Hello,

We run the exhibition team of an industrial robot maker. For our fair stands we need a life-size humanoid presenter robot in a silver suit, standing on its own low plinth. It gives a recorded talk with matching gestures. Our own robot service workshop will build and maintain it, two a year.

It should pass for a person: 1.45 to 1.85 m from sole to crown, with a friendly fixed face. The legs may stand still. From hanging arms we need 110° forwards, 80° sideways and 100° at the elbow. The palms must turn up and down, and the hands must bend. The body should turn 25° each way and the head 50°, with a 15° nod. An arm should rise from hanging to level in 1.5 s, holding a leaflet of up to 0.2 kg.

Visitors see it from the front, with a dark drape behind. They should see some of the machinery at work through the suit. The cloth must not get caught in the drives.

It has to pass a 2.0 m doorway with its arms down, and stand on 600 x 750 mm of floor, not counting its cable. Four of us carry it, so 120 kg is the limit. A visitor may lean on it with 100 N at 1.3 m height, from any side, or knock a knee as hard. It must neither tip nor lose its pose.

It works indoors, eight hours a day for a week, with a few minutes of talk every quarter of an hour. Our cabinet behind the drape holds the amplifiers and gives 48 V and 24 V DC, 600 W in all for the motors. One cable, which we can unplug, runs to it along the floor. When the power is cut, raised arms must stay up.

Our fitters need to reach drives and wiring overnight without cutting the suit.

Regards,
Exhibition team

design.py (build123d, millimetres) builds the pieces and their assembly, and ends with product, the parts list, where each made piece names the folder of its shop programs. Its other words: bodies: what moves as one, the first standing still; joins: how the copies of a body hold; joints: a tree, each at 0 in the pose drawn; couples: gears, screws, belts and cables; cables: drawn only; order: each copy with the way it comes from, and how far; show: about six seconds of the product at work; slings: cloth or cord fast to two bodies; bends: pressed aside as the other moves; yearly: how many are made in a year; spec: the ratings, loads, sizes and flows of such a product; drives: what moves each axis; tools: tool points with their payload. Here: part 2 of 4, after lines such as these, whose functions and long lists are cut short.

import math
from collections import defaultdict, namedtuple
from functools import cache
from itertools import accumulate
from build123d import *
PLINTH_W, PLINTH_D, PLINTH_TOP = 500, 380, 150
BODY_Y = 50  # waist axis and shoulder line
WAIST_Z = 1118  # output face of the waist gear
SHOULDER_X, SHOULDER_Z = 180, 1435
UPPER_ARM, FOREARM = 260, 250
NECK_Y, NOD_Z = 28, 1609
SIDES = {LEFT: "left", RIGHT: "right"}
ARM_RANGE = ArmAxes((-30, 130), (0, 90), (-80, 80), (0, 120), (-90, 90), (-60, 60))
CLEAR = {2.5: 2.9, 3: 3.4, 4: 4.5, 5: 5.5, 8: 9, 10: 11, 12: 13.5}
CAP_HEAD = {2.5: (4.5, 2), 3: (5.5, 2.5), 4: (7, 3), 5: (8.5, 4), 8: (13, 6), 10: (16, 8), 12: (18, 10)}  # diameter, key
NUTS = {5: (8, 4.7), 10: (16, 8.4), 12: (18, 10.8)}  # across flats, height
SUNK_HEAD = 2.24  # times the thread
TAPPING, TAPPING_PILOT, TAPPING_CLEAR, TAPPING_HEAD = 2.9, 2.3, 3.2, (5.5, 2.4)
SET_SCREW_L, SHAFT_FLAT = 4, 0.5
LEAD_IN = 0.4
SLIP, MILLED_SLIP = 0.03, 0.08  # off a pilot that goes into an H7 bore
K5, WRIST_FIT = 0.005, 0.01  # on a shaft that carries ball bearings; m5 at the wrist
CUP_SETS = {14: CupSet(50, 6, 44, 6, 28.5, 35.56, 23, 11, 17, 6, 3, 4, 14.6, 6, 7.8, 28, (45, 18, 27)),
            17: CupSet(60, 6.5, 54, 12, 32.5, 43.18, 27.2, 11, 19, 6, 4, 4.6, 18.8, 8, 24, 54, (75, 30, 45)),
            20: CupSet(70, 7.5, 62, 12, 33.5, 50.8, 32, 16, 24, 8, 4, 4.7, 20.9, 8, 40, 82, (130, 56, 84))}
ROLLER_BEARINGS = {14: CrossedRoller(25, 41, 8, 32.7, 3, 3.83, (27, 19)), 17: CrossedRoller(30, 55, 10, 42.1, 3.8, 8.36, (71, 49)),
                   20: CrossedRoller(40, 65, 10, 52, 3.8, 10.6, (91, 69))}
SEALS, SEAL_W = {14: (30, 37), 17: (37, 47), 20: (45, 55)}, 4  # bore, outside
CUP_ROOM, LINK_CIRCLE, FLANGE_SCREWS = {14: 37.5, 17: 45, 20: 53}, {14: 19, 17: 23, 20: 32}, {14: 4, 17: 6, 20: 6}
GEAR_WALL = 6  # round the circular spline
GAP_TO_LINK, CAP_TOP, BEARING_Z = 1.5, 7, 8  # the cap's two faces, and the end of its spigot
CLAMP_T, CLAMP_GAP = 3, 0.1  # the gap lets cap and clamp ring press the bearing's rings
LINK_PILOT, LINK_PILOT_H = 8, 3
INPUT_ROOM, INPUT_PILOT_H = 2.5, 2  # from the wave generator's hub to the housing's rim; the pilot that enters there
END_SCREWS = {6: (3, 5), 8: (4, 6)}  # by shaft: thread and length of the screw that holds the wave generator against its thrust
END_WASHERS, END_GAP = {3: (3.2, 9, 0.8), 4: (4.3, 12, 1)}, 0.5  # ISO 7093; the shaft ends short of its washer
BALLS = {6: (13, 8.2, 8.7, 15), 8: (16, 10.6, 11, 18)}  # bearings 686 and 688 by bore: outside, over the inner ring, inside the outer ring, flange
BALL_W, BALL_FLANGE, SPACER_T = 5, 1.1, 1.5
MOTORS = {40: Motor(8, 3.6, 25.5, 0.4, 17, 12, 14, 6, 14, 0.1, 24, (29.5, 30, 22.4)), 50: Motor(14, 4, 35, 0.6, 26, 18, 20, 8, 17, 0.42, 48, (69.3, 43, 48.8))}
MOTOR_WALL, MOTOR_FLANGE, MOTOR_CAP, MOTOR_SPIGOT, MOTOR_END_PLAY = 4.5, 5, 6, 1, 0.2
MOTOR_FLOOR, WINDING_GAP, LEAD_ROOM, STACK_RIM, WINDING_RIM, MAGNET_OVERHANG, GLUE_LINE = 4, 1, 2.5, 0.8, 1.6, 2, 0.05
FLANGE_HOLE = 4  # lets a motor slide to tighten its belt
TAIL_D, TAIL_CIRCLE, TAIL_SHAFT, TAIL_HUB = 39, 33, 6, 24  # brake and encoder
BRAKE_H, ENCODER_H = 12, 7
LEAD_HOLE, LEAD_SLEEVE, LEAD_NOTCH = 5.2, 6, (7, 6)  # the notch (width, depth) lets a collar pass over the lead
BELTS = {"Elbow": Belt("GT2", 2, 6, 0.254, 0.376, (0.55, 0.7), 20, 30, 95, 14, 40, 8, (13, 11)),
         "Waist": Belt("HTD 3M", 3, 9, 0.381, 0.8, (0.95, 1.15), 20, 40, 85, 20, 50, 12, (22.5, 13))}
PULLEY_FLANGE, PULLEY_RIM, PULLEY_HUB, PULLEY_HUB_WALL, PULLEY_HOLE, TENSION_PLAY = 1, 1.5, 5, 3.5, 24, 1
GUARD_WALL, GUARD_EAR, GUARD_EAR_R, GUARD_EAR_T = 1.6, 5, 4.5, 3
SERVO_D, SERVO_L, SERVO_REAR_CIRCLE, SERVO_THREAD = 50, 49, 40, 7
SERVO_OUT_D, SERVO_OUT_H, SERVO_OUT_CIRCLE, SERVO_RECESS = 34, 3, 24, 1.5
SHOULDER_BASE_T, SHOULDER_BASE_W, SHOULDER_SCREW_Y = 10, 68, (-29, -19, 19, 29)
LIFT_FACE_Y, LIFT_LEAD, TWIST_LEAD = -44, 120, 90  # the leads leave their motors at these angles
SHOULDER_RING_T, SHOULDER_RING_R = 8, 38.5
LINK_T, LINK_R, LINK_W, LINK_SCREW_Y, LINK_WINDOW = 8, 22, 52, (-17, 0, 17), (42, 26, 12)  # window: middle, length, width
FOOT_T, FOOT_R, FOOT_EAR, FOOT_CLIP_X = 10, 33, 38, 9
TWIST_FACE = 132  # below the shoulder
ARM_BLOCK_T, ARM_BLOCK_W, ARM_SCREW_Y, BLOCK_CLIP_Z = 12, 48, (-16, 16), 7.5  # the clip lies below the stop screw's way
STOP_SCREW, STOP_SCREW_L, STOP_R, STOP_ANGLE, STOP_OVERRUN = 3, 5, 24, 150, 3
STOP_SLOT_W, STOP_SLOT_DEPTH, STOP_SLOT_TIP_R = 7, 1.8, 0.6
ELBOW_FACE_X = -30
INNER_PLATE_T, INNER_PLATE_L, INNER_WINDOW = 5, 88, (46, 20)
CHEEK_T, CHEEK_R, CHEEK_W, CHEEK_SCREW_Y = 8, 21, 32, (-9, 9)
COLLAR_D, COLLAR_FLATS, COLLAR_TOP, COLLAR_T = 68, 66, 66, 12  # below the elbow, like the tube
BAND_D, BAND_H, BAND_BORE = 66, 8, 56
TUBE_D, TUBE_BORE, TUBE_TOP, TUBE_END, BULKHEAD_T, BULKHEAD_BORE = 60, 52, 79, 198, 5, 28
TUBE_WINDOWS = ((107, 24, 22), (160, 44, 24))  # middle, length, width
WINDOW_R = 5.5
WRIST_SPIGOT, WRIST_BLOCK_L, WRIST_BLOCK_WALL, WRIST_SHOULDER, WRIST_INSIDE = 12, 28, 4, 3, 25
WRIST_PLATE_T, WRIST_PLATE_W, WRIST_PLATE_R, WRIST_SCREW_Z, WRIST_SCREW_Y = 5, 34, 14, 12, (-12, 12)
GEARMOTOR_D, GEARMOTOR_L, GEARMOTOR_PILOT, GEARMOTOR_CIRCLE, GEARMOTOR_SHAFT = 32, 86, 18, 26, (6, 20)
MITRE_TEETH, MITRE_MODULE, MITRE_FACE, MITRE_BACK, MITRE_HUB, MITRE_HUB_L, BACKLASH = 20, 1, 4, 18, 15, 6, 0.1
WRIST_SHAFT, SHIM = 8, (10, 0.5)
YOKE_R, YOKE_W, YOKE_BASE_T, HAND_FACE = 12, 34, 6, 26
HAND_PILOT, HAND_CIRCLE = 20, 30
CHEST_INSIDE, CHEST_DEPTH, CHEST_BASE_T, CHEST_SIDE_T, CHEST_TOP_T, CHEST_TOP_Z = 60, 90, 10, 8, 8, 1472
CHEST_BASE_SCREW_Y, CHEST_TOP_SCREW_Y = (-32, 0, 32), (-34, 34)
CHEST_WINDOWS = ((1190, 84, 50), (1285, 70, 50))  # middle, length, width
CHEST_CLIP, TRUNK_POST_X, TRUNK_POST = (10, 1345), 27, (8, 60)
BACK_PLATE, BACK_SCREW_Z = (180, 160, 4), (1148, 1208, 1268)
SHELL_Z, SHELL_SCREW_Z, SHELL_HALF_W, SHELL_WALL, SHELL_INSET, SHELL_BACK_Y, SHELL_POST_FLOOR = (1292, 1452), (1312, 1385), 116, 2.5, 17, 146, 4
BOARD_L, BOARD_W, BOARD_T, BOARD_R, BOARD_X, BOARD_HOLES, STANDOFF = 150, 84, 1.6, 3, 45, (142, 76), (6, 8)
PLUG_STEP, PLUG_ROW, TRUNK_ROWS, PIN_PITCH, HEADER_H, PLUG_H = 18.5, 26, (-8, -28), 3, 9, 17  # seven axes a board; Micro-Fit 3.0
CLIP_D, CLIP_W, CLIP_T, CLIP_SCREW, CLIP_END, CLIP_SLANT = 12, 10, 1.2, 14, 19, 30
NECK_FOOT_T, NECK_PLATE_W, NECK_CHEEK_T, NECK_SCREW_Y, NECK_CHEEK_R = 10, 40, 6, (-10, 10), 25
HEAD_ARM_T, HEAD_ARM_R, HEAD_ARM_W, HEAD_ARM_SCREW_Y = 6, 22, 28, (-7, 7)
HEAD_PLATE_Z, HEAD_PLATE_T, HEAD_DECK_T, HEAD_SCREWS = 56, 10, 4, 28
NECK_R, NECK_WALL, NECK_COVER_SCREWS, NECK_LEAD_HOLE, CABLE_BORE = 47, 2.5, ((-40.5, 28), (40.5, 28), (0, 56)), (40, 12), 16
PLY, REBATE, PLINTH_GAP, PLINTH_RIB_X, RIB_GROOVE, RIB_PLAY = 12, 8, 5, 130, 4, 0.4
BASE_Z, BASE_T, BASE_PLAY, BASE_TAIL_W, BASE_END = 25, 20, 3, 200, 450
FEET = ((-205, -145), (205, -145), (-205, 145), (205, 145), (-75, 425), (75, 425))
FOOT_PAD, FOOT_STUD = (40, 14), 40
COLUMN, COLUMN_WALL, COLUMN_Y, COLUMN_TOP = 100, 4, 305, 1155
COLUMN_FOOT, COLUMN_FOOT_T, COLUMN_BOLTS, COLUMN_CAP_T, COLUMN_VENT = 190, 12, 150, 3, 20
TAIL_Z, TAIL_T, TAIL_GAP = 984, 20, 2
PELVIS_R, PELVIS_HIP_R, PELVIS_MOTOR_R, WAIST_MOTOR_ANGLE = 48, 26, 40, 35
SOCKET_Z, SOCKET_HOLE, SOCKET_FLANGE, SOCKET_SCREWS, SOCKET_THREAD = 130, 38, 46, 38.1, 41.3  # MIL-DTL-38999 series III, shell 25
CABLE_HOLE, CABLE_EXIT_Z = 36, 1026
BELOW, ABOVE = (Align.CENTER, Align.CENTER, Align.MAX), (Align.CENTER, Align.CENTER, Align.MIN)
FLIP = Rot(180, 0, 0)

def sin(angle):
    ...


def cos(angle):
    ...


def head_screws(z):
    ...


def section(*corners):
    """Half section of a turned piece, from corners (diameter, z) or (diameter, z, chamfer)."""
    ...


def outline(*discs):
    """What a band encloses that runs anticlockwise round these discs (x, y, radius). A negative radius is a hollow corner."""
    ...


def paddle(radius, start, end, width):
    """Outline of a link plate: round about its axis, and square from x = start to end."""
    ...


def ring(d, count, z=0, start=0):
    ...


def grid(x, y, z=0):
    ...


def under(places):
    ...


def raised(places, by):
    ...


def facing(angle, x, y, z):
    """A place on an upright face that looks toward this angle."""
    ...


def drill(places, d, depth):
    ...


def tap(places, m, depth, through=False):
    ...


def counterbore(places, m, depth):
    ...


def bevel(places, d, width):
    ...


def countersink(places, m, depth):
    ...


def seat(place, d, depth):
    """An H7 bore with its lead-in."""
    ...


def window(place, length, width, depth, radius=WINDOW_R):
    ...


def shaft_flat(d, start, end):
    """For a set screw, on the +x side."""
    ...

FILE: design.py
def set_screw_holes(z, d, angles=(0, 90)):
    return [facing(a, d / 2 * cos(a), d / 2 * sin(a), z) for a in angles]


def set_screw_places(z, shaft, angles=(0, 90)):
    """The first bears on the shaft's flat."""
    return raised([facing(a, r * cos(a), r * sin(a), z) for a in angles for r in [shaft / 2 - SHAFT_FLAT * (a == 0)]], SET_SCREW_L)


def make_ring(bore, outside, height, edge=0.0):
    with BuildPart() as sleeve:
        Cylinder(outside / 2, height, align=ABOVE)
        Hole(bore / 2)
        if edge:
            chamfer(sleeve.edges().filter_by(GeomType.CIRCLE), edge)
    return sleeve.part


# ================================================================ Standard parts
def hex_socket(z, key, depth):
    with BuildSketch(Plane.XY.offset(z), mode=Mode.PRIVATE) as socket:
        RegularPolygon(key / 2, 6, major_radius=False)
    extrude(socket.sketch, -depth, mode=Mode.SUBTRACT)


def make_cap_screw(m, length):
    head, key = CAP_HEAD[m]
    with BuildPart() as screw:
        revolve(section((0, -length), (m, -length, m / 10), (m, 0), (head, 0), (head, m, m / 10), (0, m)), Axis.Z)
        hex_socket(m, key, 0.55 * m)
    return screw.part


def make_sunk_screw(m, length):
    with BuildPart() as screw:
        revolve(section((0, -length), (m, -length, m / 10), (m, -(SUNK_HEAD - 1) * m / 2), (SUNK_HEAD * m, 0), (0, 0)), Axis.Z)
        hex_socket(0, m / 2 + 0.5, 0.44 * m)
    return screw.part


def make_set_screw():
    with BuildPart() as screw:
        revolve(section((0, -SET_SCREW_L), (3, -SET_SCREW_L, 0.36), (3, 0), (0, 0)), Axis.Z)
        hex_socket(0, 1.5, 1.6)
    return screw.part


def make_tapping_screw(length):
    head, high = TAPPING_HEAD
    with BuildPart() as screw:
        revolve(section((0, -length), (0.6, -length), (TAPPING, 0.8 * TAPPING - length), (TAPPING, 0), (head, 0), (head, high, 1), (0, high)), Axis.Z)
        with Locations((0, 0, high)), PolarLocations(0, 2, angular_range=180):
            Box(3, 0.6, 1.3, align=BELOW, mode=Mode.SUBTRACT)
    return screw.part


def make_nut(m):
    flats, high = NUTS[m]
    with BuildPart() as nut:
        with BuildSketch():
            RegularPolygon(flats / 2, 6, major_radius=False)
        extrude(amount=high)
        revolve(section((m, 0), (1.16 * flats, 0, 0.078 * flats), (1.16 * flats, high, 0.078 * flats), (m, high)), Axis.Z, mode=Mode.INTERSECT)
    return nut.part


def make_ball_outer_ring(bore, flanged=False):
    """The flange, if any, lies at z = 0."""
    outside, _, inside, flange = BALLS[bore]
    foot = ((flange, 0), (flange, BALL_FLANGE), (outside, BALL_FLANGE)) if flanged else ((outside, 0, 0.3),)
    with BuildPart() as outer:
        revolve(section((inside, 0), *foot, (outside, BALL_W, 0.3), (inside, BALL_W)), Axis.Z)
    return outer.part


def make_ball_inner_ring(bore):
    with BuildPart() as inner:
        revolve(section((bore, 0, 0.2), (BALLS[bore][1], 0), (BALLS[bore][1], BALL_W), (bore, BALL_W, 0.2)), Axis.Z)
    return inner.part


def make_cable_clip():
    """A nylon P-clip: its screw is on the z axis, and the cables run along y."""
    loop = CLIP_D / 2 + CLIP_T
    with BuildPart() as clip:
        with BuildSketch(Plane.XZ):
            with Locations((-CLIP_SCREW, 0)):
                Rectangle(CLIP_END, 2 * CLIP_T, align=Align.MIN)
            with Locations((-CLIP_SCREW, loop)):
                Circle(loop)
                Circle(CLIP_D / 2, mode=Mode.SUBTRACT)
        extrude(amount=CLIP_W / 2, both=True)
        fillet(clip.edges().filter_by(Axis.Z).group_by(Axis.X)[-1], 0.4 * CLIP_W)
        Hole(2.2)
    return clip.part


# ================================================================ Strain wave gear
def gear_levels(size):
    """Heights of the flexspline's foot, the circular spline's seat and the housing's rim."""
    s = CUP_SETS[size]
    foot = BEARING_Z + ROLLER_BEARINGS[size].width + CLAMP_T
    return foot, foot + s.length - s.hub_top - s.width, foot + s.length + INPUT_ROOM


def gear_d(size):
    return CUP_SETS[size].od + 2 * GEAR_WALL


def gear_length(size):
    return gear_levels(size)[2]


def cap_holes(size, z):
    return under(ring(ROLLER_BEARINGS[size].od + 7, 6, z))


def spline_holes(size, z):
    return ring(CUP_SETS[size].circle, CUP_SETS[size].holes, z)


def flange_holes(size, z):
    return ring(CUP_SETS[size].od + GEAR_WALL, FLANGE_SCREWS[size], z, 180 / FLANGE_SCREWS[size])


def cup_holes(size, z):
    s = CUP_SETS[size]
    return ring(s.out_circle, s.out_n, z, 180 / s.out_n)


def link_holes(size, z):
    return ring(LINK_CIRCLE[size], CUP_SETS[size].out_n, z)


def stop_hole():
    return Pos(STOP_R * cos(STOP_ANGLE), STOP_R * sin(STOP_ANGLE), GAP_TO_LINK) * FLIP


def end_thread(shaft, z):
    """In the end of a shaft that carries a wave generator."""
    m, length = END_SCREWS[shaft]
    tap([Pos(0, 0, z) * FLIP], m, length - END_GAP)


def cup_boss(size):
    return round(0.084 * CUP_SETS[size].teeth_d, 1)


def make_gear_housing(size):
    s, bearing, outside = CUP_SETS[size], ROLLER_BEARINGS[size], gear_d(size)
    _, spline_seat, rim = gear_levels(size)
    face, shoulder = CAP_TOP + CLAMP_GAP, BEARING_Z + bearing.width
    with BuildPart() as housing:
        revolve(section((outside, face, LEAD_IN), (outside, rim, LEAD_IN), (s.od, rim, LEAD_IN), (s.od, spline_seat), (CUP_ROOM[size], spline_seat),
                        (CUP_ROOM[size], shoulder), (bearing.od, shoulder), (bearing.od, face, LEAD_IN)), Axis.Z)
        tap(cap_holes(size, face), 3, 7)
        tap(spline_holes(size, spline_seat), 3, 7)
        tap(flange_holes(size, rim), 3, 9)
    return housing.part


def make_gear_cap(size):
    """It presses the bearing's outer ring, and holds the seal."""
    outside, spigot, seal = gear_d(size), ROLLER_BEARINGS[size].od - SLIP, SEALS[size][1]
    with BuildPart() as cap:
        revolve(section((outside, GAP_TO_LINK, LEAD_IN), (outside, CAP_TOP, LEAD_IN), (spigot, CAP_TOP), (spigot, BEARING_Z, 0.3), (seal - 2, BEARING_Z),
                        (seal - 2, GAP_TO_LINK + SEAL_W), (seal, GAP_TO_LINK + SEAL_W), (seal, GAP_TO_LINK, LEAD_IN)), Axis.Z)
        counterbore(cap_holes(size, GAP_TO_LINK), 3, CAP_TOP - GAP_TO_LINK)
        if size == 14:  # for the twist's stop screw; the elbow shares the cap
            tap([stop_hole()], STOP_SCREW, CAP_TOP - GAP_TO_LINK, through=True)
    return cap.part


def make_gear_hub(size):
    s, bearing, seal = CUP_SETS[size], ROLLER_BEARINGS[size], SEALS[size][0]
    end, nose = BEARING_Z + bearing.width - CLAMP_GAP, gear_levels(size)[0] + 2.5
    with BuildPart() as hub:
        revolve(section((0, -LINK_PILOT_H), (LINK_PILOT - SLIP, -LINK_PILOT_H, LEAD_IN), (LINK_PILOT - SLIP, 0), (seal, 0, LEAD_IN), (seal, BEARING_Z, LEAD_IN),
                        (bearing.bore, BEARING_Z), (bearing.bore, end, LEAD_IN), (s.bore - SLIP, end), (s.bore - SLIP, nose, LEAD_IN), (0, nose)), Axis.Z)
        tap(under(link_holes(size, 0)), s.out_m, 2 * s.out_m)
        tap(cup_holes(size, end), s.out_m, 7)
    return hub.part


def make_clamp_ring(size):
    """It presses the bearing's inner ring, and carries the flexspline."""
    s, outside = CUP_SETS[size], SEALS[size][0]
    with BuildPart() as clamp:
        revolve(section((s.bore, 0, LEAD_IN), (outside, 0), (outside, CLAMP_T - 1), (s.boss, CLAMP_T - 1), (s.boss, CLAMP_T), (s.bore, CLAMP_T)), Axis.Z)
        drill(cup_holes(size, CLAMP_T), CLEAR[s.out_m], CLAMP_T)
    return clamp.part


def make_roller_outer_ring(size):
    b = ROLLER_BEARINGS[size]
    inside, half, middle = b.pitch + 0.5, 0.707 * b.roller, b.width / 2
    with BuildPart() as outer:
        revolve(section((inside, 0), (b.od, 0, b.width / 20), (b.od, b.width, b.width / 20), (inside, b.width), (inside, middle + half), (inside + 2 * half, middle),
                        (inside, middle - half)), Axis.Z)
    return outer.part


def make_roller_inner_ring(size):
    b = ROLLER_BEARINGS[size]
    outside, half, middle = b.pitch - 0.5, 0.707 * b.roller, b.width / 2
    with BuildPart() as inner:
        revolve(section((b.bore, 0, b.width / 20), (outside, 0), (outside, middle - half), (b.pitch, middle - half), (b.pitch + 2 * half, middle), (b.pitch, middle + half),
                        (outside, middle + half), (outside, b.width), (b.bore, b.width, b.width / 20)), Axis.Z)
    return inner.part


def make_seal(size):
    bore, outside = SEALS[size]
    with BuildPart() as seal:
        revolve(section((bore + 1, 0), (outside, 0), (outside, SEAL_W, 0.4), (outside - 2.4, SEAL_W), (outside - 2.4, 1.2), (bore + 2.4, 1.2), (bore + 1.6, SEAL_W - 0.6),
                        (bore, SEAL_W - 1), (bore, SEAL_W - 1.6)), Axis.Z)
    return seal.part


def make_circular_spline(size):
    s = CUP_SETS[size]
    with BuildPart() as spline_ring:
        revolve(section((1.002 * s.teeth_d, 0), (s.od, 0, s.od / 100), (s.od, s.width, s.od / 100), (1.002 * s.teeth_d, s.width)), Axis.Z)
        drill(ring(s.circle, s.holes, s.width), 3.5, s.width)
    return spline_ring.part


def make_flexspline(size):
    s = CUP_SETS[size]
    d, t, teeth = 0.993 * s.teeth_d, 0.012 * s.teeth_d, s.length - s.hub_top - s.width
    with BuildPart() as cup:
        revolve(section((s.bore, 0, 0.3), (s.boss, 0), (s.boss, t / 2), (d - t, t / 2, 3.5 * t), (d - t, teeth - t), (d, teeth), (d, teeth + s.width), (d - 3 * t, teeth + s.width),
                        (d - 3 * t, 1.5 * t, 3 * t), (s.boss, 1.5 * t), (s.boss, cup_boss(size)), (s.bore, cup_boss(size))), Axis.Z)
        drill(cup_holes(size, cup_boss(size)), s.out_m + 0.5, cup_boss(size))
    return cup.part


def make_wave_generator(size):
    """z = 0 is its hub's end."""
    s = CUP_SETS[size]
    top, low, balls = -s.hub_top - 0.3, -s.hub_top - s.width, 0.82 * s.teeth_d
    with BuildPart() as plug:
        revolve(section((s.shaft, 0, 0.3), (s.hub, 0), (s.hub, top), (balls - 2, top), (balls - 2, top - 1), (balls + 2, top - 1), (balls + 2, top), (0.95 * s.teeth_d, top),
                        (0.95 * s.teeth_d, low), (s.shaft, low)), Axis.Z)
        drill(set_screw_holes(-s.hub_top / 2, s.hub), 3, s.hub / 2 - 1)
    return plug.part


# ================================================================ Servo motor
def motor_levels(size):
    """Heights of the stack's lower face and of the housing's end."""
    m = MOTORS[size]
    stack = MOTOR_FLOOR + WINDING_GAP + m.overhang
    return stack, stack + m.stack + m.overhang + LEAD_ROOM + MOTOR_SPIGOT


def motor_d(size):
    return size + 2 * MOTOR_WALL


def motor_cap_holes(size, z):
    return ring(size + MOTOR_WALL, 3, z, 60)


def tail_holes(z):
    return ring(TAIL_CIRCLE, 2, z, 90)


def lead_hole(size):
    return facing(0, motor_d(size) / 2, 0, motor_levels(size)[1] - MOTOR_SPIGOT - 3)


def make_motor_housing(size):
    m, (stack, end), outside = MOTORS[size], motor_levels(size), motor_d(size)
    pilot, bore, bearing, lip = CUP_SETS[m.gear].od - SLIP, size + GLUE_LINE, BALLS[m.shaft][0], MOTOR_FLOOR - BALL_W
    with BuildPart() as housing:
        revolve(section((bearing - 2, -INPUT_PILOT_H), (pilot, -INPUT_PILOT_H, LEAD_IN), (pilot, 0), (gear_d(m.gear), 0, LEAD_IN), (gear_d(m.gear), MOTOR_FLANGE, LEAD_IN),
                        (outside - SLIP, MOTOR_FLANGE), (outside - SLIP, end, LEAD_IN), (bore, end, 0.3), (bore, stack), (size - 2 * STACK_RIM, stack),
                        (size - 2 * STACK_RIM, MOTOR_FLOOR), (bearing, MOTOR_FLOOR, LEAD_IN), (bearing, lip), (bearing - 2, lip)), Axis.Z)
        drill(flange_holes(m.gear, MOTOR_FLANGE), FLANGE_HOLE, MOTOR_FLANGE)
        tap(motor_cap_holes(size, end), 2.5, 7)
        drill([lead_hole(size)], LEAD_HOLE, MOTOR_WALL + 1)
    return housing.part


def make_motor_cap(size):
    """z = 0 lies on the housing's end."""
    bearing, lip = BALLS[TAIL_SHAFT][0], BALL_W - MOTOR_SPIGOT + MOTOR_END_PLAY
    with BuildPart() as cap:
        revolve(section((bearing, -MOTOR_SPIGOT, LEAD_IN), (size, -MOTOR_SPIGOT, 0.3), (size, 0), (motor_d(size) - SLIP, 0), (motor_d(size) - SLIP, MOTOR_CAP, LEAD_IN),
                        (bearing - 2, MOTOR_CAP), (bearing - 2, lip), (bearing, lip)), Axis.Z)
        drill(motor_cap_holes(size, MOTOR_CAP), CLEAR[2.5], MOTOR_CAP)
        tap(tail_holes(MOTOR_CAP), 2.5, MOTOR_CAP + MOTOR_SPIGOT, through=True)
    return cap.part


def shaft_nose(size, belt):
    """How far a motor's shaft stands out of its flange: through a pulley, or through a wave generator."""
    s = CUP_SETS[MOTORS[size].gear]
    return pulley_z(BELTS[belt]) + pulley_length(BELTS[belt]) if belt else INPUT_ROOM + s.hub_top + s.width - END_GAP


def make_motor_shaft(size, braked, belt=None):
    m, (stack, end) = MOTORS[size], motor_levels(size)
    nose, magnets, hub = -shaft_nose(size, belt), stack - MAGNET_OVERHANG, m.bore - SLIP
    hub_end, journal_end = magnets + m.stack + 2 * MAGNET_OVERHANG, end - MOTOR_SPIGOT + BALL_W
    tail = end + MOTOR_CAP + BRAKE_H * braked + ENCODER_H - 1.5
    with BuildPart() as shaft:
        revolve(section((0, nose), (m.shaft + K5, nose, LEAD_IN), (m.shaft + K5, MOTOR_FLOOR), (m.shaft + 2, MOTOR_FLOOR), (m.shaft + 2, magnets - 1.5), (m.bore + 2, magnets - 1.5),
                        (m.bore + 2, magnets), (hub, magnets), (hub, hub_end, LEAD_IN), (TAIL_SHAFT + 2, hub_end), (TAIL_SHAFT + 2, end - MOTOR_SPIGOT),
                        (TAIL_SHAFT + K5, end - MOTOR_SPIGOT), (TAIL_SHAFT + K5, journal_end), (TAIL_SHAFT - SLIP, journal_end + 1), (TAIL_SHAFT - SLIP, tail, LEAD_IN), (0, tail)), Axis.Z)
        shaft_flat(m.shaft, nose, nose + PULLEY_HUB + 1 if belt else -INPUT_ROOM)
        shaft_flat(TAIL_SHAFT, end + MOTOR_CAP, tail)
        if not belt:
            end_thread(m.shaft, nose)
    return shaft.part


def make_stator_stack(size):
    m = MOTORS[size]
    with BuildPart() as stack:
        revolve(section((m.gap_d, 0), (size, 0, 0.3), (size, m.stack), (m.gap_d, m.stack)), Axis.Z)
        with PolarLocations(m.gap_d / 2, m.slots):
            Box(2.4, 1.2, m.stack, align=ABOVE, mode=Mode.SUBTRACT)
    return stack.part


def make_stator_windings(size):
    m = MOTORS[size]
    inside, outside = m.gap_d + 2.6, size - 2 * WINDING_RIM
    with BuildPart() as windings:
        for root, crest in ((0, -m.overhang), (m.stack, m.stack + m.overhang)):
            revolve(section((inside, root), (outside, root), (outside, crest, 1), (inside, crest, 1)), Axis.Z)
            with Locations((0, 0, crest)), PolarLocations((inside + outside) / 4, m.slots):
                Box(outside - inside, 0.8, 1.5 * m.overhang, mode=Mode.SUBTRACT)
    return windings.part


def make_magnet_rotor(size):
    m = MOTORS[size]
    outside, low, high = m.gap_d - 2 * m.air, -MAGNET_OVERHANG, m.stack + MAGNET_OVERHANG
    with BuildPart() as rotor:
        revolve(section((m.bore, low, 0.3), (outside, low), (outside, high), (m.bore, high)), Axis.Z)
        with Locations((0, 0, m.stack / 2)), PolarLocations(outside / 2, m.poles):
            Box((outside - m.bore) / 2, 0.5, high - low, mode=Mode.SUBTRACT)
    return rotor.part


def make_tail_case(height):
    """The fixed part of a brake or an encoder."""
    with BuildPart() as case:
        revolve(section((TAIL_SHAFT + 2, 0), (TAIL_D, 0), (TAIL_D, height, 0.5), (TAIL_SHAFT + 2, height), (TAIL_SHAFT + 2, height - 1.2), (TAIL_HUB + 1, height - 1.2),
                        (TAIL_HUB + 1, 1.2), (TAIL_SHAFT + 2, 1.2)), Axis.Z)
        drill(tail_holes(height), 2.7, height)
    return case.part


def make_tail_hub(height):
    """The disc of a brake or an encoder, with its D bore."""
    with BuildPart() as hub:
        with BuildSketch(Plane.XY.offset(1.5)):
            Circle(TAIL_HUB / 2)
            Circle(TAIL_SHAFT / 2, mode=Mode.SUBTRACT)
            with Locations((TAIL_SHAFT / 2, 0)):
                Rectangle(2 * SHAFT_FLAT, TAIL_SHAFT)
        extrude(amount=height - 3)
    return hub.part


# ================================================================ Belt stages. z = 0 lies on the gear's rim, and the motor toward +x.
def pitch_r(belt, teeth):
    return teeth * belt.pitch / (2 * math.pi)


def belt_centres(belt):
    large, small, centres = pitch_r(belt, belt.large), pitch_r(belt, belt.small), belt.teeth * belt.pitch / 3
    for _ in range(6):
        slant = math.asin((large - small) / centres)
        centres = (belt.teeth * belt.pitch - math.pi * (large + small) - 2 * slant * (large - small)) / (2 * math.cos(slant))
    return round(centres, 1)


def pulley_z(belt):
    return belt.plate + BALL_FLANGE + SPACER_T


def pulley_length(belt):
    return 2 * PULLEY_FLANGE + belt.width + 1 + PULLEY_HUB


def belt_motor(belt):
    """The motor's flange on the plate; its lead leaves toward +y."""
    return Pos(belt_centres(belt), 0, 0) * FLIP * Rot(0, 0, -90)


def guard_ears(belt, z):
    return [Pos(belt_centres(belt) / 2, y * (sum(belt.guard_r) / 2 + GUARD_WALL + GUARD_EAR), z) for y in (-1, 1)]


def belt_plate_features(belt):
    """Pilot and bearing seat for the gear's input, the motor's recess, and their screws."""
    s, motor, t = CUP_SETS[belt.gear], MOTORS[belt.motor], belt.plate
    revolve(section((s.od - 10, 0), (s.od - 10, -INPUT_PILOT_H), (s.od - SLIP, -INPUT_PILOT_H, LEAD_IN), (s.od - SLIP, 0)), Axis.Z)
    seat(FLIP, BALLS[s.shaft][0], t)
    bevel([Pos(0, 0, t)], BALLS[s.shaft][0], LEAD_IN)
    drill(flange_holes(belt.gear, t), CLEAR[3], t)
    if belt.gear == 20:  # these heads lie under the guard
        counterbore(flange_holes(belt.gear, t), 3, t)
    drill([belt_motor(belt)], CUP_SETS[motor.gear].od + TENSION_PLAY, INPUT_PILOT_H + 0.5)
    drill([belt_motor(belt)], PULLEY_HOLE, t)
    tap([belt_motor(belt) * at for at in flange_holes(motor.gear, 0)], 3, t, through=True)
    tap(guard_ears(belt, t), 3, t, through=True)


def make_input_shaft(name):
    belt = BELTS[name]
    s = CUP_SETS[belt.gear]
    d, low, high = s.shaft + K5, END_GAP - INPUT_ROOM - s.hub_top - s.width, pulley_z(belt) + pulley_length(belt)
    with BuildPart() as shaft:
        revolve(section((0, low), (d, low, LEAD_IN), (d, -INPUT_ROOM), (s.shaft + 2, -INPUT_ROOM), (s.shaft + 2, -BALL_FLANGE), (d, -BALL_FLANGE), (d, high, LEAD_IN), (0, high)), Axis.Z)
        shaft_flat(s.shaft, low, -INPUT_ROOM - 0.4)
        shaft_flat(s.shaft, high - PULLEY_HUB - 1, high)
        end_thread(s.shaft, low)
    return shaft.part


def belt_point(belt, s, out):
    """s along the pitch line, anticlockwise from the large pulley's far side, and so far outside it."""
    large, small, centres = pitch_r(belt, belt.large), pitch_r(belt, belt.small), belt_centres(belt)
    slant = math.asin((large - small) / centres)
    wrap, run, half = math.pi / 2 + slant, centres * math.cos(slant), belt.teeth * belt.pitch / 2
    s, side = (s, -1) if s <= half else (2 * half - s, 1)
    if s > large * wrap + run:
        turn = (half - s) / small
        return centres + (small + out) * math.cos(turn), side * (small + out) * math.sin(turn)
    turn, on = min(s / large, wrap), max(s - large * wrap, 0)
    return -(large + out) * math.cos(turn) + on * math.cos(slant), side * ((large + out) * math.sin(turn) - on * math.sin(slant))


def make_belt(name):
    belt = BELTS[name]
    root, high = belt.tooth
    tooth = ((-root, 0), (-0.55 * root, high), (0.55 * root, high), (root, 0))
    teeth = [belt_point(belt, (k + 0.5) * belt.pitch + u, -belt.land - h) for k in range(belt.teeth) for u, h in tooth]
    back = outline((0, 0, pitch_r(belt, belt.large) + belt.back), (belt_centres(belt), 0, pitch_r(belt, belt.small) + belt.back))
    with BuildPart() as band:
        extrude(Face(back.outer_wire(), [Wire.make_polygon(teeth)]), belt.width, dir=(0, 0, 1))
    return band.part


def make_pulley(name, large):
    """A groove lies either side of -x on the large one, and on +x on the small one."""
    belt = BELTS[name]
    teeth, bore = belt.large if large else belt.small, CUP_SETS[belt.gear].shaft
    tip, (root, high), hub, end = pitch_r(belt, teeth) - belt.land, belt.tooth, bore + 2 * PULLEY_HUB_WALL, pulley_length(belt)
    low, top, rim = PULLEY_FLANGE, PULLEY_FLANGE + belt.width + 1, 2 * (tip + PULLEY_RIM)
    with BuildPart() as pulley:
        revolve(section((bore, 0), (rim, 0), (rim, low), (2 * tip, low), (2 * tip, top), (rim, top), (rim, end - PULLEY_HUB), (hub, end - PULLEY_HUB), (hub, end, 0.3), (bore, end)), Axis.Z)
        with BuildSketch(Plane.XY.offset(low)):
            with PolarLocations(tip, teeth, 180 / teeth * large):
                Polygon((0.2, root + 0.15), (-high - 0.1, 0.7 * root), (-high - 0.1, -0.7 * root), (0.2, -root - 0.15), align=None)
        extrude(amount=top - low, mode=Mode.SUBTRACT)
        drill(set_screw_holes(end - PULLEY_HUB / 2, hub), 3, hub / 2 - 1)
    return pulley.part


def make_belt_guard(name):
    """z = 0 lies on the plate."""
    belt = BELTS[name]
    (large, small), centres, room = belt.guard_r, belt_centres(belt), pulley_z(belt) - belt.plate + pulley_length(belt) + 1
    with BuildPart() as guard:
        extrude(outline((0, 0, large + GUARD_WALL), (centres, 0, small + GUARD_WALL)), room + GUARD_WALL, dir=(0, 0, 1))
        fillet(guard.edges().group_by(Axis.Z)[-1], GUARD_WALL)
        extrude(outline(*[(at.position.X, at.position.Y, GUARD_EAR_R) for at in guard_ears(belt, 0)]), GUARD_EAR_T, dir=(0, 0, 1))
        extrude(outline((0, 0, large), (centres, 0, small)), room, dir=(0, 0, 1), mode=Mode.SUBTRACT)
        drill(guard_ears(belt, GUARD_EAR_T), CLEAR[3], GUARD_EAR_T)
    return guard.part


# ================================================================ Bought drives
def servo_output_holes(z):
    return ring(SERVO_OUT_CIRCLE, 4, z, 45)


def servo_rear_holes(z):
    return ring(SERVO_REAR_CIRCLE, 4, z, 45)


def make_servo_case():
    groove = SERVO_OUT_H + 20
    with BuildPart() as case:
        revolve(section((SERVO_OUT_D + 0.2, SERVO_OUT_H), (SERVO_D, SERVO_OUT_H, 0.6), (SERVO_D, groove), (SERVO_D - 1, groove + 0.5), (SERVO_D, groove + 1), (SERVO_D, SERVO_L, 0.6),
                        (0, SERVO_L), (0, SERVO_THREAD + 3.1), (SERVO_OUT_D + 0.2, SERVO_THREAD + 3.1)), Axis.Z)
        drill(servo_rear_holes(SERVO_L), 3, SERVO_THREAD + 1)
    return case.part


def make_servo_output():
    with BuildPart() as output:
        revolve(section((0, 0), (SERVO_OUT_D, 0, LEAD_IN), (SERVO_OUT_D, SERVO_THREAD + 3), (0, SERVO_THREAD + 3)), Axis.Z)
        drill(under(servo_output_holes(0)), 3, SERVO_THREAD + 1)
    return output.part


def gearmotor_holes(z):
    return under(ring(GEARMOTOR_CIRCLE, 4, z, 45))


def make_gearmotor_case():
    """z = 0 is its face; the shaft leaves toward -z."""
    shaft, d = GEARMOTOR_SHAFT[0] + 0.1, GEARMOTOR_D
    with BuildPart() as case:
        revolve(section((shaft, -2), (GEARMOTOR_PILOT, -2, 0.3), (GEARMOTOR_PILOT, 0), (d, 0, 0.5), (d, 36, 0.5), (d - 2, 36), (d - 2, GEARMOTOR_L - 10), (d - 6, GEARMOTOR_L - 10),
                        (d - 6, GEARMOTOR_L, 1), (0, GEARMOTOR_L), (0, 10.1), (shaft, 10.1)), Axis.Z)
        drill(gearmotor_holes(0), 3, 6)
    return case.part


def make_gearmotor_shaft():
    d, length = GEARMOTOR_SHAFT
    with BuildPart() as shaft:
        revolve(section((0, -length), (d, -length, LEAD_IN), (d, 10), (0, 10)), Axis.Z)
        shaft_flat(d, -length, -5)
    return shaft.part


MITRE_SET_Z = MITRE_BACK - MITRE_HUB_L / 2


def make_mitre_gear(bore):
    """The cone's apex is the origin; a tooth lies on +x."""
    pitch = MITRE_TEETH * MITRE_MODULE / 2
    cone = pitch / sin(45)  # also the pitch radius of the teeth on the back cone
    small, involute = 1 - MITRE_FACE / cone, lambda r: math.sqrt(max(r / cone / cos(20), 1) ** 2 - 1) - math.acos(min(cone * cos(20) / r, 1))
    half = lambda h: (cone + h) * ((math.pi * MITRE_MODULE / 2 - BACKLASH) / 2 / cone + involute(cone) - involute(cone + h))
    flank = [(pitch + h * cos(45), half(h), pitch - h * sin(45)) for h in (MITRE_MODULE * k for k in (-1.5, -0.6, 0, 0.5, 1))]
    back = [Vector(x, y, z) for x, y, z in flank] + [Vector(x, -y, z) for x, y, z in flank[::-1]]
    tooth = Solid.make_loft([Wire.make_polygon(back), Wire.make_polygon([p * small for p in back])], ruled=True)
    root, root_z = 2 * (pitch - 1.25 * MITRE_MODULE * cos(45)), pitch + 1.25 * MITRE_MODULE * sin(45)
    with BuildPart() as gear:
        revolve(section((bore, MITRE_BACK), (MITRE_HUB, MITRE_BACK, 0.3), (MITRE_HUB, MITRE_BACK - MITRE_HUB_L), (root, MITRE_BACK - MITRE_HUB_L), (root, root_z),
                        (root * small, root_z * small), (bore, root_z * small)), Axis.Z)
        with PolarLocations(0, MITRE_TEETH):
            add(tooth)
        drill(set_screw_holes(MITRE_SET_Z, MITRE_HUB, [0]), 3, MITRE_HUB / 2 - 1)
    return gear.part


# ================================================================ Arm. A link plate lies on its hub with z = 0, and +x runs toward the hand.
SWING_FACE_X = CHEST_INSIDE + CHEST_SIDE_T + MOTOR_FLANGE + gear_length(17)
SHOULDER_RING_Y = LIFT_FACE_Y + gear_length(17) + MOTOR_FLANGE
SHOULDER_BASE_X = SWING_FACE_X - SHOULDER_X
FOOT_TOP = TWIST_FACE - gear_length(14) - MOTOR_FLANGE - FOOT_T  # below the shoulder
DRIVE_PLATE_X = ELBOW_FACE_X + gear_length(14)
ARM_BLOCK_Z = UPPER_ARM - TWIST_FACE - ARM_BLOCK_T / 2  # above the elbow
ROLL_FACE = COLLAR_TOP + COLLAR_T - SERVO_RECESS
BULKHEAD_Z = TUBE_TOP - ROLL_FACE - SERVO_L
WRIST_PLATE_L = FOREARM - TUBE_END - WRIST_SHOULDER
YOKE_OUT = WRIST_INSIDE - BALL_FLANGE - SHIM[1]
YOKE_SET_X = (YOKE_OUT + MITRE_BACK) / 2


def hub_face(size, thickness):
    """Pilot hole and sunk screws with which a link sits on a gear's hub."""
    seat(FLIP, LINK_PILOT, thickness)
    counterbore(link_holes(size, thickness), CUP_SETS[size].out_m, thickness)


def motor_collar(size, thickness, lead_angles):
    """The bore that slips over a motor and its lead, and the screws that go through its flange into the gear."""
    seat(Pos(0, 0, thickness), motor_d(size), thickness)
    bevel([FLIP], motor_d(size), LEAD_IN)
    width, depth = LEAD_NOTCH
    with BuildSketch(mode=Mode.PRIVATE) as notches:
        with Locations(*[Rot(0, 0, angle) * Pos(motor_d(size) / 2, 0) for angle in lead_angles]):
            SlotOverall(2 * depth, width)
    extrude(notches.sketch, thickness, mode=Mode.SUBTRACT)
    drill(flange_holes(MOTORS[size].gear, thickness), CLEAR[3], thickness)


def servo_face(thickness, sink=True):
    """Recess and screws for a servo's output, which comes from -z."""
    seat(FLIP, SERVO_OUT_D + SLIP, SERVO_RECESS)
    if sink:
        counterbore(servo_output_holes(thickness), 3, thickness)
    else:
        drill(servo_output_holes(thickness), CLEAR[3], thickness)


def make_shoulder_base():
    """On the swing gear; +x points to the robot's back."""
    with BuildPart() as base:
        extrude(paddle(LINK_R, -2, SHOULDER_RING_Y, SHOULDER_BASE_W), SHOULDER_BASE_T, dir=(0, 0, 1))
        hub_face(17, SHOULDER_BASE_T)
        tap([facing(0, SHOULDER_RING_Y, y, SHOULDER_BASE_T / 2) for y in SHOULDER_SCREW_Y], 5, 10)
    return base.part


def shoulder_ring_screws():
    return [Pos(SHOULDER_BASE_X + SHOULDER_BASE_T / 2, y, SHOULDER_RING_T) for y in SHOULDER_SCREW_Y]


def make_shoulder_ring():
    """It carries the lift gear; +x points outboard."""
    half = SHOULDER_BASE_W / 2
    with BuildPart() as plate:
        extrude(outline((0, 0, SHOULDER_RING_R), (SHOULDER_BASE_X, half, 0), (SHOULDER_BASE_X, -half, 0)), SHOULDER_RING_T, dir=(0, 0, 1))
        motor_collar(50, SHOULDER_RING_T, [side * LIFT_LEAD for side in SIDES])
        drill(shoulder_ring_screws(), CLEAR[5], SHOULDER_RING_T)
    return plate.part


def lift_cheek_screws():
    return [Pos(FOOT_TOP + FOOT_T / 2, y, LINK_T) for y in LINK_SCREW_Y]


def make_lift_cheek():
    (middle, length, width), r = LINK_WINDOW, 6  # round corners spare the sleeve
    x, y = FOOT_TOP + FOOT_T + 2 - r, LINK_W / 2 - r
    with BuildPart() as cheek:
        extrude(outline((0, 0, LINK_R), (x, -y, r), (x, y, r)), LINK_T, dir=(0, 0, 1))
        hub_face(17, LINK_T)
        counterbore(lift_cheek_screws(), 5, LINK_T)
        window(Pos(middle, 0, LINK_T), length, width, LINK_T)
    return cheek.part


def foot_clip(x):
    return facing(90, x * FOOT_CLIP_X, FOOT_EAR, FOOT_T / 2)


def make_lift_foot():
    """It carries the twist gear."""
    half, ear = LINK_W / 2, FOOT_CLIP_X + CLIP_W / 2
    with BuildPart() as foot:
        extrude(outline((-half, LIFT_FACE_Y, 0), (half, LIFT_FACE_Y, 0), (0, 0, FOOT_R), (ear, FOOT_EAR, 0), (-ear, FOOT_EAR, 0), (0, 0, FOOT_R)), FOOT_T, dir=(0, 0, 1))
        motor_collar(40, FOOT_T, [TWIST_LEAD])
        tap([facing(-90, x, LIFT_FACE_Y, FOOT_T / 2) for x in LINK_SCREW_Y], 5, 11)
        tap([foot_clip(x) for x in SIDES], 4, 9)
    return foot.part


def block_clip(y):
    return facing(90 * y, (ELBOW_FACE_X + DRIVE_PLATE_X) / 2, y * ARM_BLOCK_W / 2, BLOCK_CLIP_Z)


def make_arm_block():
    """Under the twist gear; +x points outboard."""
    travel = ARM_RANGE.twist[1] + STOP_OVERRUN
    with BuildPart() as block:
        with Locations((ELBOW_FACE_X, 0, 0)):
            Box(gear_length(14), ARM_BLOCK_W, ARM_BLOCK_T, align=(Align.MIN, Align.CENTER, Align.MIN))
        with BuildSketch():
            SlotArc(Edge.make_circle(STOP_R, start_angle=-travel, end_angle=travel), STOP_SLOT_W, rotation=-STOP_ANGLE)
        extrude(amount=STOP_SLOT_DEPTH, mode=Mode.SUBTRACT)
        fillet(block.edges().filter_by(Axis.Z).group_by(SortBy.LENGTH)[0].group_by(Axis.Y)[0], STOP_SLOT_TIP_R)  # where the slot breaks through the side
        hub_face(14, ARM_BLOCK_T)
        tap([facing(0, DRIVE_PLATE_X, y, ARM_BLOCK_T / 2) for y in ARM_SCREW_Y], 5, 10)
        tap([facing(180, ELBOW_FACE_X, y, ARM_BLOCK_T / 2) for y in ARM_SCREW_Y], 4, 9)
        tap([block_clip(y) for y in SIDES], 4, 9)
    return block.part


def arm_plate_screws(z):
    return [Pos(ARM_BLOCK_Z, y, z) for y in ARM_SCREW_Y]

def make_arm_drive_plate():
    """The upper arm's outer side, with the elbow's motor and gear; +x points to the shoulder."""
    belt, r, top = BELTS["Elbow"], gear_d(14) / 2, UPPER_ARM - TWIST_FACE
    with BuildPart() as plate:
        extrude(outline((0, 0, r), (belt_centres(belt), 0, r), (top, -ARM_BLOCK_W / 2, 0), (top, ARM_BLOCK_W / 2, 0), (belt_centres(belt), 0, r)), belt.plate, dir=(0, 0, 1))
        belt_plate_features(belt)
        counterbore(arm_plate_screws(belt.plate), 5, belt.plate)
    return plate.part


def make_arm_inner_plate():
    """It keeps the sleeve off the elbow's motor; x as on the drive plate."""
    top, half = UPPER_ARM - TWIST_FACE, ARM_BLOCK_W / 2
    end = top - INNER_PLATE_L + 12
    with BuildPart() as plate:
        extrude(outline((top, -half, 0), (top, half, 0), (end, half - 12, 12), (end, 12 - half, 12)), INNER_PLATE_T, dir=(0, 0, 1))
        countersink(arm_plate_screws(INNER_PLATE_T), 4, INNER_PLATE_T)
        window(Pos(belt_centres(BELTS["Elbow"]), 0, INNER_PLATE_T), *INNER_WINDOW, INNER_PLATE_T)
    return plate.part


def elbow_cheek_screws():
    return [Pos(COLLAR_TOP + COLLAR_T / 2, y, CHEEK_T) for y in CHEEK_SCREW_Y]


def make_elbow_cheek():
    with BuildPart() as cheek:
        extrude(paddle(CHEEK_R, COLLAR_TOP, COLLAR_TOP + COLLAR_T, CHEEK_W), CHEEK_T, dir=(0, 0, 1))
        hub_face(14, CHEEK_T)
        counterbore(elbow_cheek_screws(), 5, CHEEK_T)
    return cheek.part


def collar_clip(y):
    return facing(90 * y, 0, y * COLLAR_FLATS / 2, COLLAR_T / 2)


def make_elbow_collar():
    with BuildPart() as collar:
        with BuildSketch():
            Circle(COLLAR_D / 2)
            with Locations((ELBOW_FACE_X, 0)):
                Rectangle(2 * COLLAR_D, COLLAR_FLATS, align=(Align.MIN, Align.CENTER), mode=Mode.INTERSECT)
        extrude(amount=COLLAR_T)
        servo_face(COLLAR_T)
        tap([facing(180, ELBOW_FACE_X, y, COLLAR_T / 2) for y in CHEEK_SCREW_Y], 5, 11)
        tap([collar_clip(y) for y in SIDES], 4, 9)
    return collar.part


def make_forearm_band():
    return make_ring(BAND_BORE - 0.08, BAND_D, BAND_H, LEAD_IN)


def spigot_screws(d, z):
    return set_screw_holes(z + WRIST_SPIGOT / 2, d, (45, 135, 225, 315))


def make_forearm_tube():
    """z = 0 is its upper end. The roll servo sits above the bulkhead, the wrist's motor below it."""
    end, low, bore = TUBE_TOP - TUBE_END, BULKHEAD_Z - BULKHEAD_T, SERVO_D + 0.1
    with BuildPart() as tube:
        revolve(section((bore, 0, LEAD_IN), (BAND_BORE, 0, LEAD_IN), (BAND_BORE, -BAND_H), (TUBE_D, -BAND_H), (TUBE_D, end, LEAD_IN), (TUBE_BORE, end, LEAD_IN), (TUBE_BORE, low),
                        (BULKHEAD_BORE, low), (BULKHEAD_BORE, BULKHEAD_Z), (bore, BULKHEAD_Z)), Axis.Z)
        drill(servo_rear_holes(BULKHEAD_Z), CLEAR[3], BULKHEAD_T)
        for middle, length, width in TUBE_WINDOWS:
            for angle in (0, 90):
                window(facing(angle, TUBE_D / 2 * cos(angle), TUBE_D / 2 * sin(angle), TUBE_TOP - middle), length, width, TUBE_D)
        countersink(spigot_screws(TUBE_D, end), 3, (TUBE_D - TUBE_BORE) / 2 + 1)
    return tube.part


def make_wrist_block():
    """z = 0 lies on the tube's end."""
    floor, bore = WRIST_BLOCK_WALL - WRIST_BLOCK_L, GEARMOTOR_D + 1
    with BuildPart() as block:
        revolve(section((bore, WRIST_SPIGOT, LEAD_IN), (TUBE_BORE - MILLED_SLIP, WRIST_SPIGOT, LEAD_IN), (TUBE_BORE - MILLED_SLIP, 0), (TUBE_D, 0, LEAD_IN), (TUBE_D, -WRIST_BLOCK_L, LEAD_IN),
                        (GEARMOTOR_PILOT + SLIP, -WRIST_BLOCK_L), (GEARMOTOR_PILOT + SLIP, floor, LEAD_IN), (bore, floor)), Axis.Z)
        with Locations(*[(x * (WRIST_INSIDE + 5), 0, -WRIST_SHOULDER) for x in SIDES]):
            Box(10, TUBE_D, WRIST_BLOCK_L, align=BELOW, mode=Mode.SUBTRACT)
        drill(gearmotor_holes(-WRIST_BLOCK_L), CLEAR[3], WRIST_BLOCK_WALL)
        tap(spigot_screws(TUBE_BORE, 0), 3, (TUBE_BORE - bore) / 2 + 1, through=True)
        tap([facing(90 - 90 * x, x * WRIST_INSIDE, y, -WRIST_SCREW_Z) for x in SIDES for y in WRIST_SCREW_Y], 4, 8.5)
    return block.part


def wrist_plate_screws():
    return [Pos(FOREARM - TUBE_END - WRIST_SCREW_Z, y, WRIST_PLATE_T) for y in WRIST_SCREW_Y]


def make_wrist_plate():
    """+x points to the elbow."""
    with BuildPart() as plate:
        extrude(paddle(WRIST_PLATE_R, WRIST_PLATE_L / 2, WRIST_PLATE_L, WRIST_PLATE_W), WRIST_PLATE_T, dir=(0, 0, 1))
        seat(FLIP, BALLS[WRIST_SHAFT][0], WRIST_PLATE_T)
        drill(wrist_plate_screws(), CLEAR[4], WRIST_PLATE_T)
    return plate.part


def make_wrist_shaft():
    half = WRIST_INSIDE + BALL_W - BALL_FLANGE
    with BuildPart() as shaft:
        revolve(section((0, -half), (WRIST_SHAFT + WRIST_FIT, -half, LEAD_IN), (WRIST_SHAFT + WRIST_FIT, half, LEAD_IN), (0, half)), Axis.Z)
        shaft_flat(WRIST_SHAFT, MITRE_BACK - MITRE_HUB_L, YOKE_OUT)
        shaft_flat(WRIST_SHAFT, -YOKE_OUT, -MITRE_BACK + 2)
    return shaft.part


def hand_holes(z):
    return ring(HAND_CIRCLE, 4, z, 45)


def make_wrist_yoke():
    """The wrist's axis is x, and the hand lies toward -z."""
    floor, half = YOKE_BASE_T - HAND_FACE, YOKE_W / 2
    side = Plane.YZ.offset(-YOKE_OUT) * outline((0, 0, YOKE_R), (-half, floor, 0), (-half, -HAND_FACE, 0), (half, -HAND_FACE, 0), (half, floor, 0))
    with BuildPart() as yoke:
        extrude(side, 2 * YOKE_OUT, dir=(1, 0, 0))
        with Locations((0, 0, floor)):
            Box(2 * MITRE_BACK, YOKE_W, 2 * HAND_FACE, align=ABOVE, mode=Mode.SUBTRACT)
        for x in SIDES:
            seat(facing(90 - 90 * x, x * YOKE_OUT, 0, 0), WRIST_SHAFT + SLIP, YOKE_OUT)
        drill([Pos(0, 0, floor)], HAND_PILOT, YOKE_BASE_T)
        drill(hand_holes(floor), TAPPING_CLEAR, YOKE_BASE_T)
        tap([Pos(x * YOKE_SET_X, 0, YOKE_R) for x in SIDES], 3, YOKE_R - 1, through=True)
    return yoke.part


# ================================================================ Chest
def trunk_post(side):
    return facing(90, side * TRUNK_POST_X, CHEST_DEPTH / 2, CHEST_BASE_T / 2)


def make_chest_base():
    with BuildPart() as base:
        Box(2 * CHEST_INSIDE, CHEST_DEPTH, CHEST_BASE_T, align=ABOVE)
        hub_face(20, CHEST_BASE_T)
        tap([facing(90 - 90 * x, x * CHEST_INSIDE, y, CHEST_BASE_T / 2) for x in SIDES for y in CHEST_BASE_SCREW_Y], 5, 10)
        tap([trunk_post(x) for x in SIDES], 4, 8)
    return base.part


def chest_base_screws(z):
    return [Pos(x, WAIST_Z + CHEST_BASE_T / 2 - SHOULDER_Z, z) for x in CHEST_BASE_SCREW_Y]


def chest_clip(z):
    return Pos(CHEST_CLIP[0], CHEST_CLIP[1] - SHOULDER_Z, z)


def make_chest_side():
    """From the swing axis: +x to the back, +y up. Both sides are the same."""
    t, top, half = CHEST_SIDE_T, CHEST_TOP_Z - SHOULDER_Z, CHEST_DEPTH / 2
    with BuildPart() as side:
        with Locations((0, top, 0)):
            Box(CHEST_DEPTH, CHEST_TOP_Z - WAIST_Z, t, align=(Align.CENTER, Align.MAX, Align.MIN))
        motor_collar(50, t, [0])
        for middle, length, width in CHEST_WINDOWS:
            window(Pos(0, middle - SHOULDER_Z, t), width, length, t, 2 * WINDOW_R)
        drill(chest_base_screws(t), CLEAR[5], t)
        tap([chest_clip(t)], 4, t, through=True)
        tap([facing(90, x, top, t / 2) for x in CHEST_TOP_SCREW_Y], 5, 10)
        tap([facing(90 - 90 * x, x * half, z - SHOULDER_Z, t / 2) for x in SIDES for z in SHELL_SCREW_Z], 4, 9.5)
        tap([facing(0, half, z - SHOULDER_Z, t / 2) for z in BACK_SCREW_Z], 4, 9.5)
    return side.part


def chest_top_screws():
    return [Pos(x * (CHEST_INSIDE + CHEST_SIDE_T / 2), BODY_Y - NECK_Y + y, CHEST_TOP_T) for x in SIDES for y in CHEST_TOP_SCREW_Y]


def neck_cover_screws():
    return under([Pos(x, y) for x, y in NECK_COVER_SCREWS])


def make_chest_top():
    """From the neck's axis."""
    half, front, back, t = CHEST_INSIDE + CHEST_SIDE_T + 1, BODY_Y - NECK_Y - CHEST_DEPTH / 2, BODY_Y - NECK_Y + CHEST_DEPTH / 2, CHEST_TOP_T
    with BuildPart() as top:
        extrude(outline((0, 0, NECK_R + 5), (half - 4, front + 4, 4), (half - 4, back - 4, 4), (4 - half, back - 4, 4), (4 - half, front + 4, 4)), t, dir=(0, 0, 1))
        drill(chest_top_screws(), CLEAR[5], t)
        drill(servo_rear_holes(t), CLEAR[3], t)
        drill(neck_cover_screws(), TAPPING_CLEAR, t)
        drill([Pos(0, 0, t)], CABLE_BORE, t)
        drill([Pos(0, NECK_LEAD_HOLE[0], t)], NECK_LEAD_HOLE[1], t)
    return top.part


def back_plate_screws():
    return [Pos(z - BACK_SCREW_Z[1], y * (CHEST_INSIDE + CHEST_SIDE_T / 2), BACK_PLATE[2]) for y in SIDES for z in BACK_SCREW_Z]


def board_holes(z):
    return grid(*BOARD_HOLES, z)


def make_chest_back():
    """It braces the sides and carries the boards; +x is up."""
    wide, high, t = BACK_PLATE
    with BuildPart() as back:
        with BuildSketch():
            RectangleRounded(high, wide, WINDOW_R)
        extrude(amount=t)
        drill(back_plate_screws(), CLEAR[4], t)
        tap([Pos(0, y * BOARD_X) * at for y in SIDES for at in board_holes(t)], 3, t, through=True)
    return back.part


AXIS_PLUGS = [Pos(PLUG_STEP * k, PLUG_ROW, BOARD_T) for k in range(-3, 4)]
TRUNK_PLUGS = [Pos(0, row, BOARD_T) for row in TRUNK_ROWS]


def make_board_header(pins):
    length = PIN_PITCH * (pins / 2 + 1.2)
    with BuildPart() as header:
        Box(length, 7.4, HEADER_H, align=ABOVE)
        with Locations((0, 0, 2)):
            Box(length - 2.8, 6, HEADER_H, align=ABOVE, mode=Mode.SUBTRACT)
        with Locations((0, 4.3, HEADER_H - 3)):
            Box(1.4, 1.4, 2)  # the catch, which also keys it
    return header.part


def make_lead_plug(pins):
    length = PIN_PITCH * (pins / 2 + 1.2) - 2.8
    with BuildPart() as plug:
        with Locations((0, 0, 2)):
            Box(length, 6, HEADER_H - 2, align=ABOVE)
        with Locations((0, 0, HEADER_H)):
            Box(length, 7.4, PLUG_H - HEADER_H, align=ABOVE)
        with BuildSketch(Plane.YZ):  # its latch
            Polygon((3.7, 12), (3.7, 11), (5.2, 11), (5.2, 5), (3.9, 5), (3.9, 4), (6.2, 3), (6.2, 15), (5.2, 15), (5.2, 12), align=None)
        extrude(amount=1.7, both=True)
    return plug.part


def make_junction_board():
    with BuildPart() as board:
        with BuildSketch():
            RectangleRounded(BOARD_L, BOARD_W, BOARD_R)
        extrude(amount=BOARD_T)
        drill(board_holes(BOARD_T), 3.2, BOARD_T)
    return board.part


# ================================================================ Neck
TURN_FACE_Z = CHEST_TOP_Z + CHEST_TOP_T + SERVO_L
NECK_FOOT_DROP = NOD_Z - TURN_FACE_Z + SERVO_RECESS  # from the nod axis to the foot's underside
HEAD_ARM_X = SERVO_L / 2 - SERVO_RECESS


def make_neck_foot():
    half = NECK_PLATE_W / 2
    with BuildPart() as foot:
        extrude(outline((0, 0, half), (-SERVO_L / 2, half, 0), (-SERVO_L / 2, -half, 0)), NECK_FOOT_T, dir=(0, 0, 1))
        servo_face(NECK_FOOT_T)
        tap([facing(180, -SERVO_L / 2, y, NECK_FOOT_T / 2) for y in NECK_SCREW_Y], 4, 7.5)
    return foot.part


def neck_cheek_screws():
    return [Pos(NECK_FOOT_DROP - NECK_FOOT_T / 2, y, NECK_CHEEK_T) for y in NECK_SCREW_Y]


def make_neck_cheek():
    """It carries the nod servo; +x is down."""
    with BuildPart() as cheek:
        extrude(paddle(NECK_CHEEK_R, NECK_FOOT_DROP - NECK_FOOT_T, NECK_FOOT_DROP, NECK_PLATE_W), NECK_CHEEK_T, dir=(0, 0, 1))
        drill(servo_rear_holes(NECK_CHEEK_T), CLEAR[3], NECK_CHEEK_T)
        drill(neck_cheek_screws(), CLEAR[4], NECK_CHEEK_T)
    return cheek.part


def head_arm_screws():
    return [Pos(HEAD_PLATE_Z + HEAD_PLATE_T / 2, y, HEAD_ARM_T) for y in HEAD_ARM_SCREW_Y]


def make_head_arm():
    """On the nod servo's output; +x is up."""
    with BuildPart() as arm:
        extrude(paddle(HEAD_ARM_R, HEAD_PLATE_Z, HEAD_PLATE_Z + HEAD_PLATE_T, HEAD_ARM_W), HEAD_ARM_T, dir=(0, 0, 1))
        servo_face(HEAD_ARM_T, sink=False)
        drill(head_arm_screws(), CLEAR[4], HEAD_ARM_T)
    return arm.part


def make_head_plate():
    with BuildPart() as plate:
        Box(2 * HEAD_ARM_X, NECK_PLATE_W, HEAD_PLATE_T, align=ABOVE)
        tap(head_screws(HEAD_PLATE_T), 4, HEAD_PLATE_T, through=True)
        tap([facing(0, HEAD_ARM_X, y, HEAD_PLATE_T / 2) for y in HEAD_ARM_SCREW_Y], 4, 7.5)
    return plate.part


# ================================================================ Stand
BASE_TOP = BASE_Z + BASE_T
COLUMN_Z = BASE_TOP + COLUMN_FOOT_T
COLUMN_L = COLUMN_TOP - COLUMN_CAP_T - COLUMN_Z
PELVIS_TOP = WAIST_Z - gear_length(20)
PELVIS_Z = PELVIS_TOP - BELTS["Waist"].plate
RISER_H = PELVIS_Z - TAIL_Z - TAIL_T
PLINTH_SIDE_H = PLINTH_TOP - PLY + REBATE - PLINTH_GAP
# The waist's belt plate lies face down, with its +x toward the motor.
PELVIS = Pos(0, BODY_Y, PELVIS_TOP) * Rot(0, 0, WAIST_MOTOR_ANGLE) * FLIP


def make_base_plate():
    x, y, tail, r = PLINTH_W / 2 - PLY - BASE_PLAY, PLINTH_D / 2 - PLY - BASE_PLAY, BASE_TAIL_W / 2, 10
    with BuildPart() as base:
        extrude(outline((r - x, r - y, r), (x - r, r - y, r), (x - r, y - r, r), (tail + 2, y + 2, -2), (tail - r, BASE_END - r, r), (r - tail, BASE_END - r, r),
                        (-tail - 2, y + 2, -2), (r - x, y - r, r)), BASE_T, dir=(0, 0, 1))
        tap([Pos(*at, BASE_T) for at in FEET], 10, BASE_T, through=True)
        tap([Pos(0, COLUMN_Y) * at for at in grid(COLUMN_BOLTS, COLUMN_BOLTS, BASE_T)], 12, BASE_T, through=True)
    return base.part


def make_levelling_foot():
    """z = 0 is the floor."""
    d, high = FOOT_PAD
    with BuildPart() as foot:
        revolve(section((0, 0), (d, 0, 0.6), (d, 5, 2), (0.72 * d, 5), (20, 7), (10, 7), (10, high + FOOT_STUD, 0.9), (0, high + FOOT_STUD)), Axis.Z)
        with BuildSketch(Plane.XY.offset(high)):
            RegularPolygon(8.5, 6, major_radius=False)
        extrude(amount=-7)
    return foot.part


def make_column_foot():
    with BuildPart() as foot:
        with BuildSketch():
            RectangleRounded(COLUMN_FOOT, COLUMN_FOOT, 10)
        extrude(amount=COLUMN_FOOT_T)
        drill(grid(COLUMN_BOLTS, COLUMN_BOLTS, COLUMN_FOOT_T), CLEAR[12], COLUMN_FOOT_T)
        Hole(COLUMN_VENT / 2)
    return foot.part


SOCKET = facing(0, COLUMN / 2, 0, SOCKET_Z - COLUMN_Z)
CABLE_EXIT = facing(-90, 0, -COLUMN / 2, CABLE_EXIT_Z - COLUMN_Z)


def socket_screws(z):
    return grid(SOCKET_SCREWS, SOCKET_SCREWS, z)
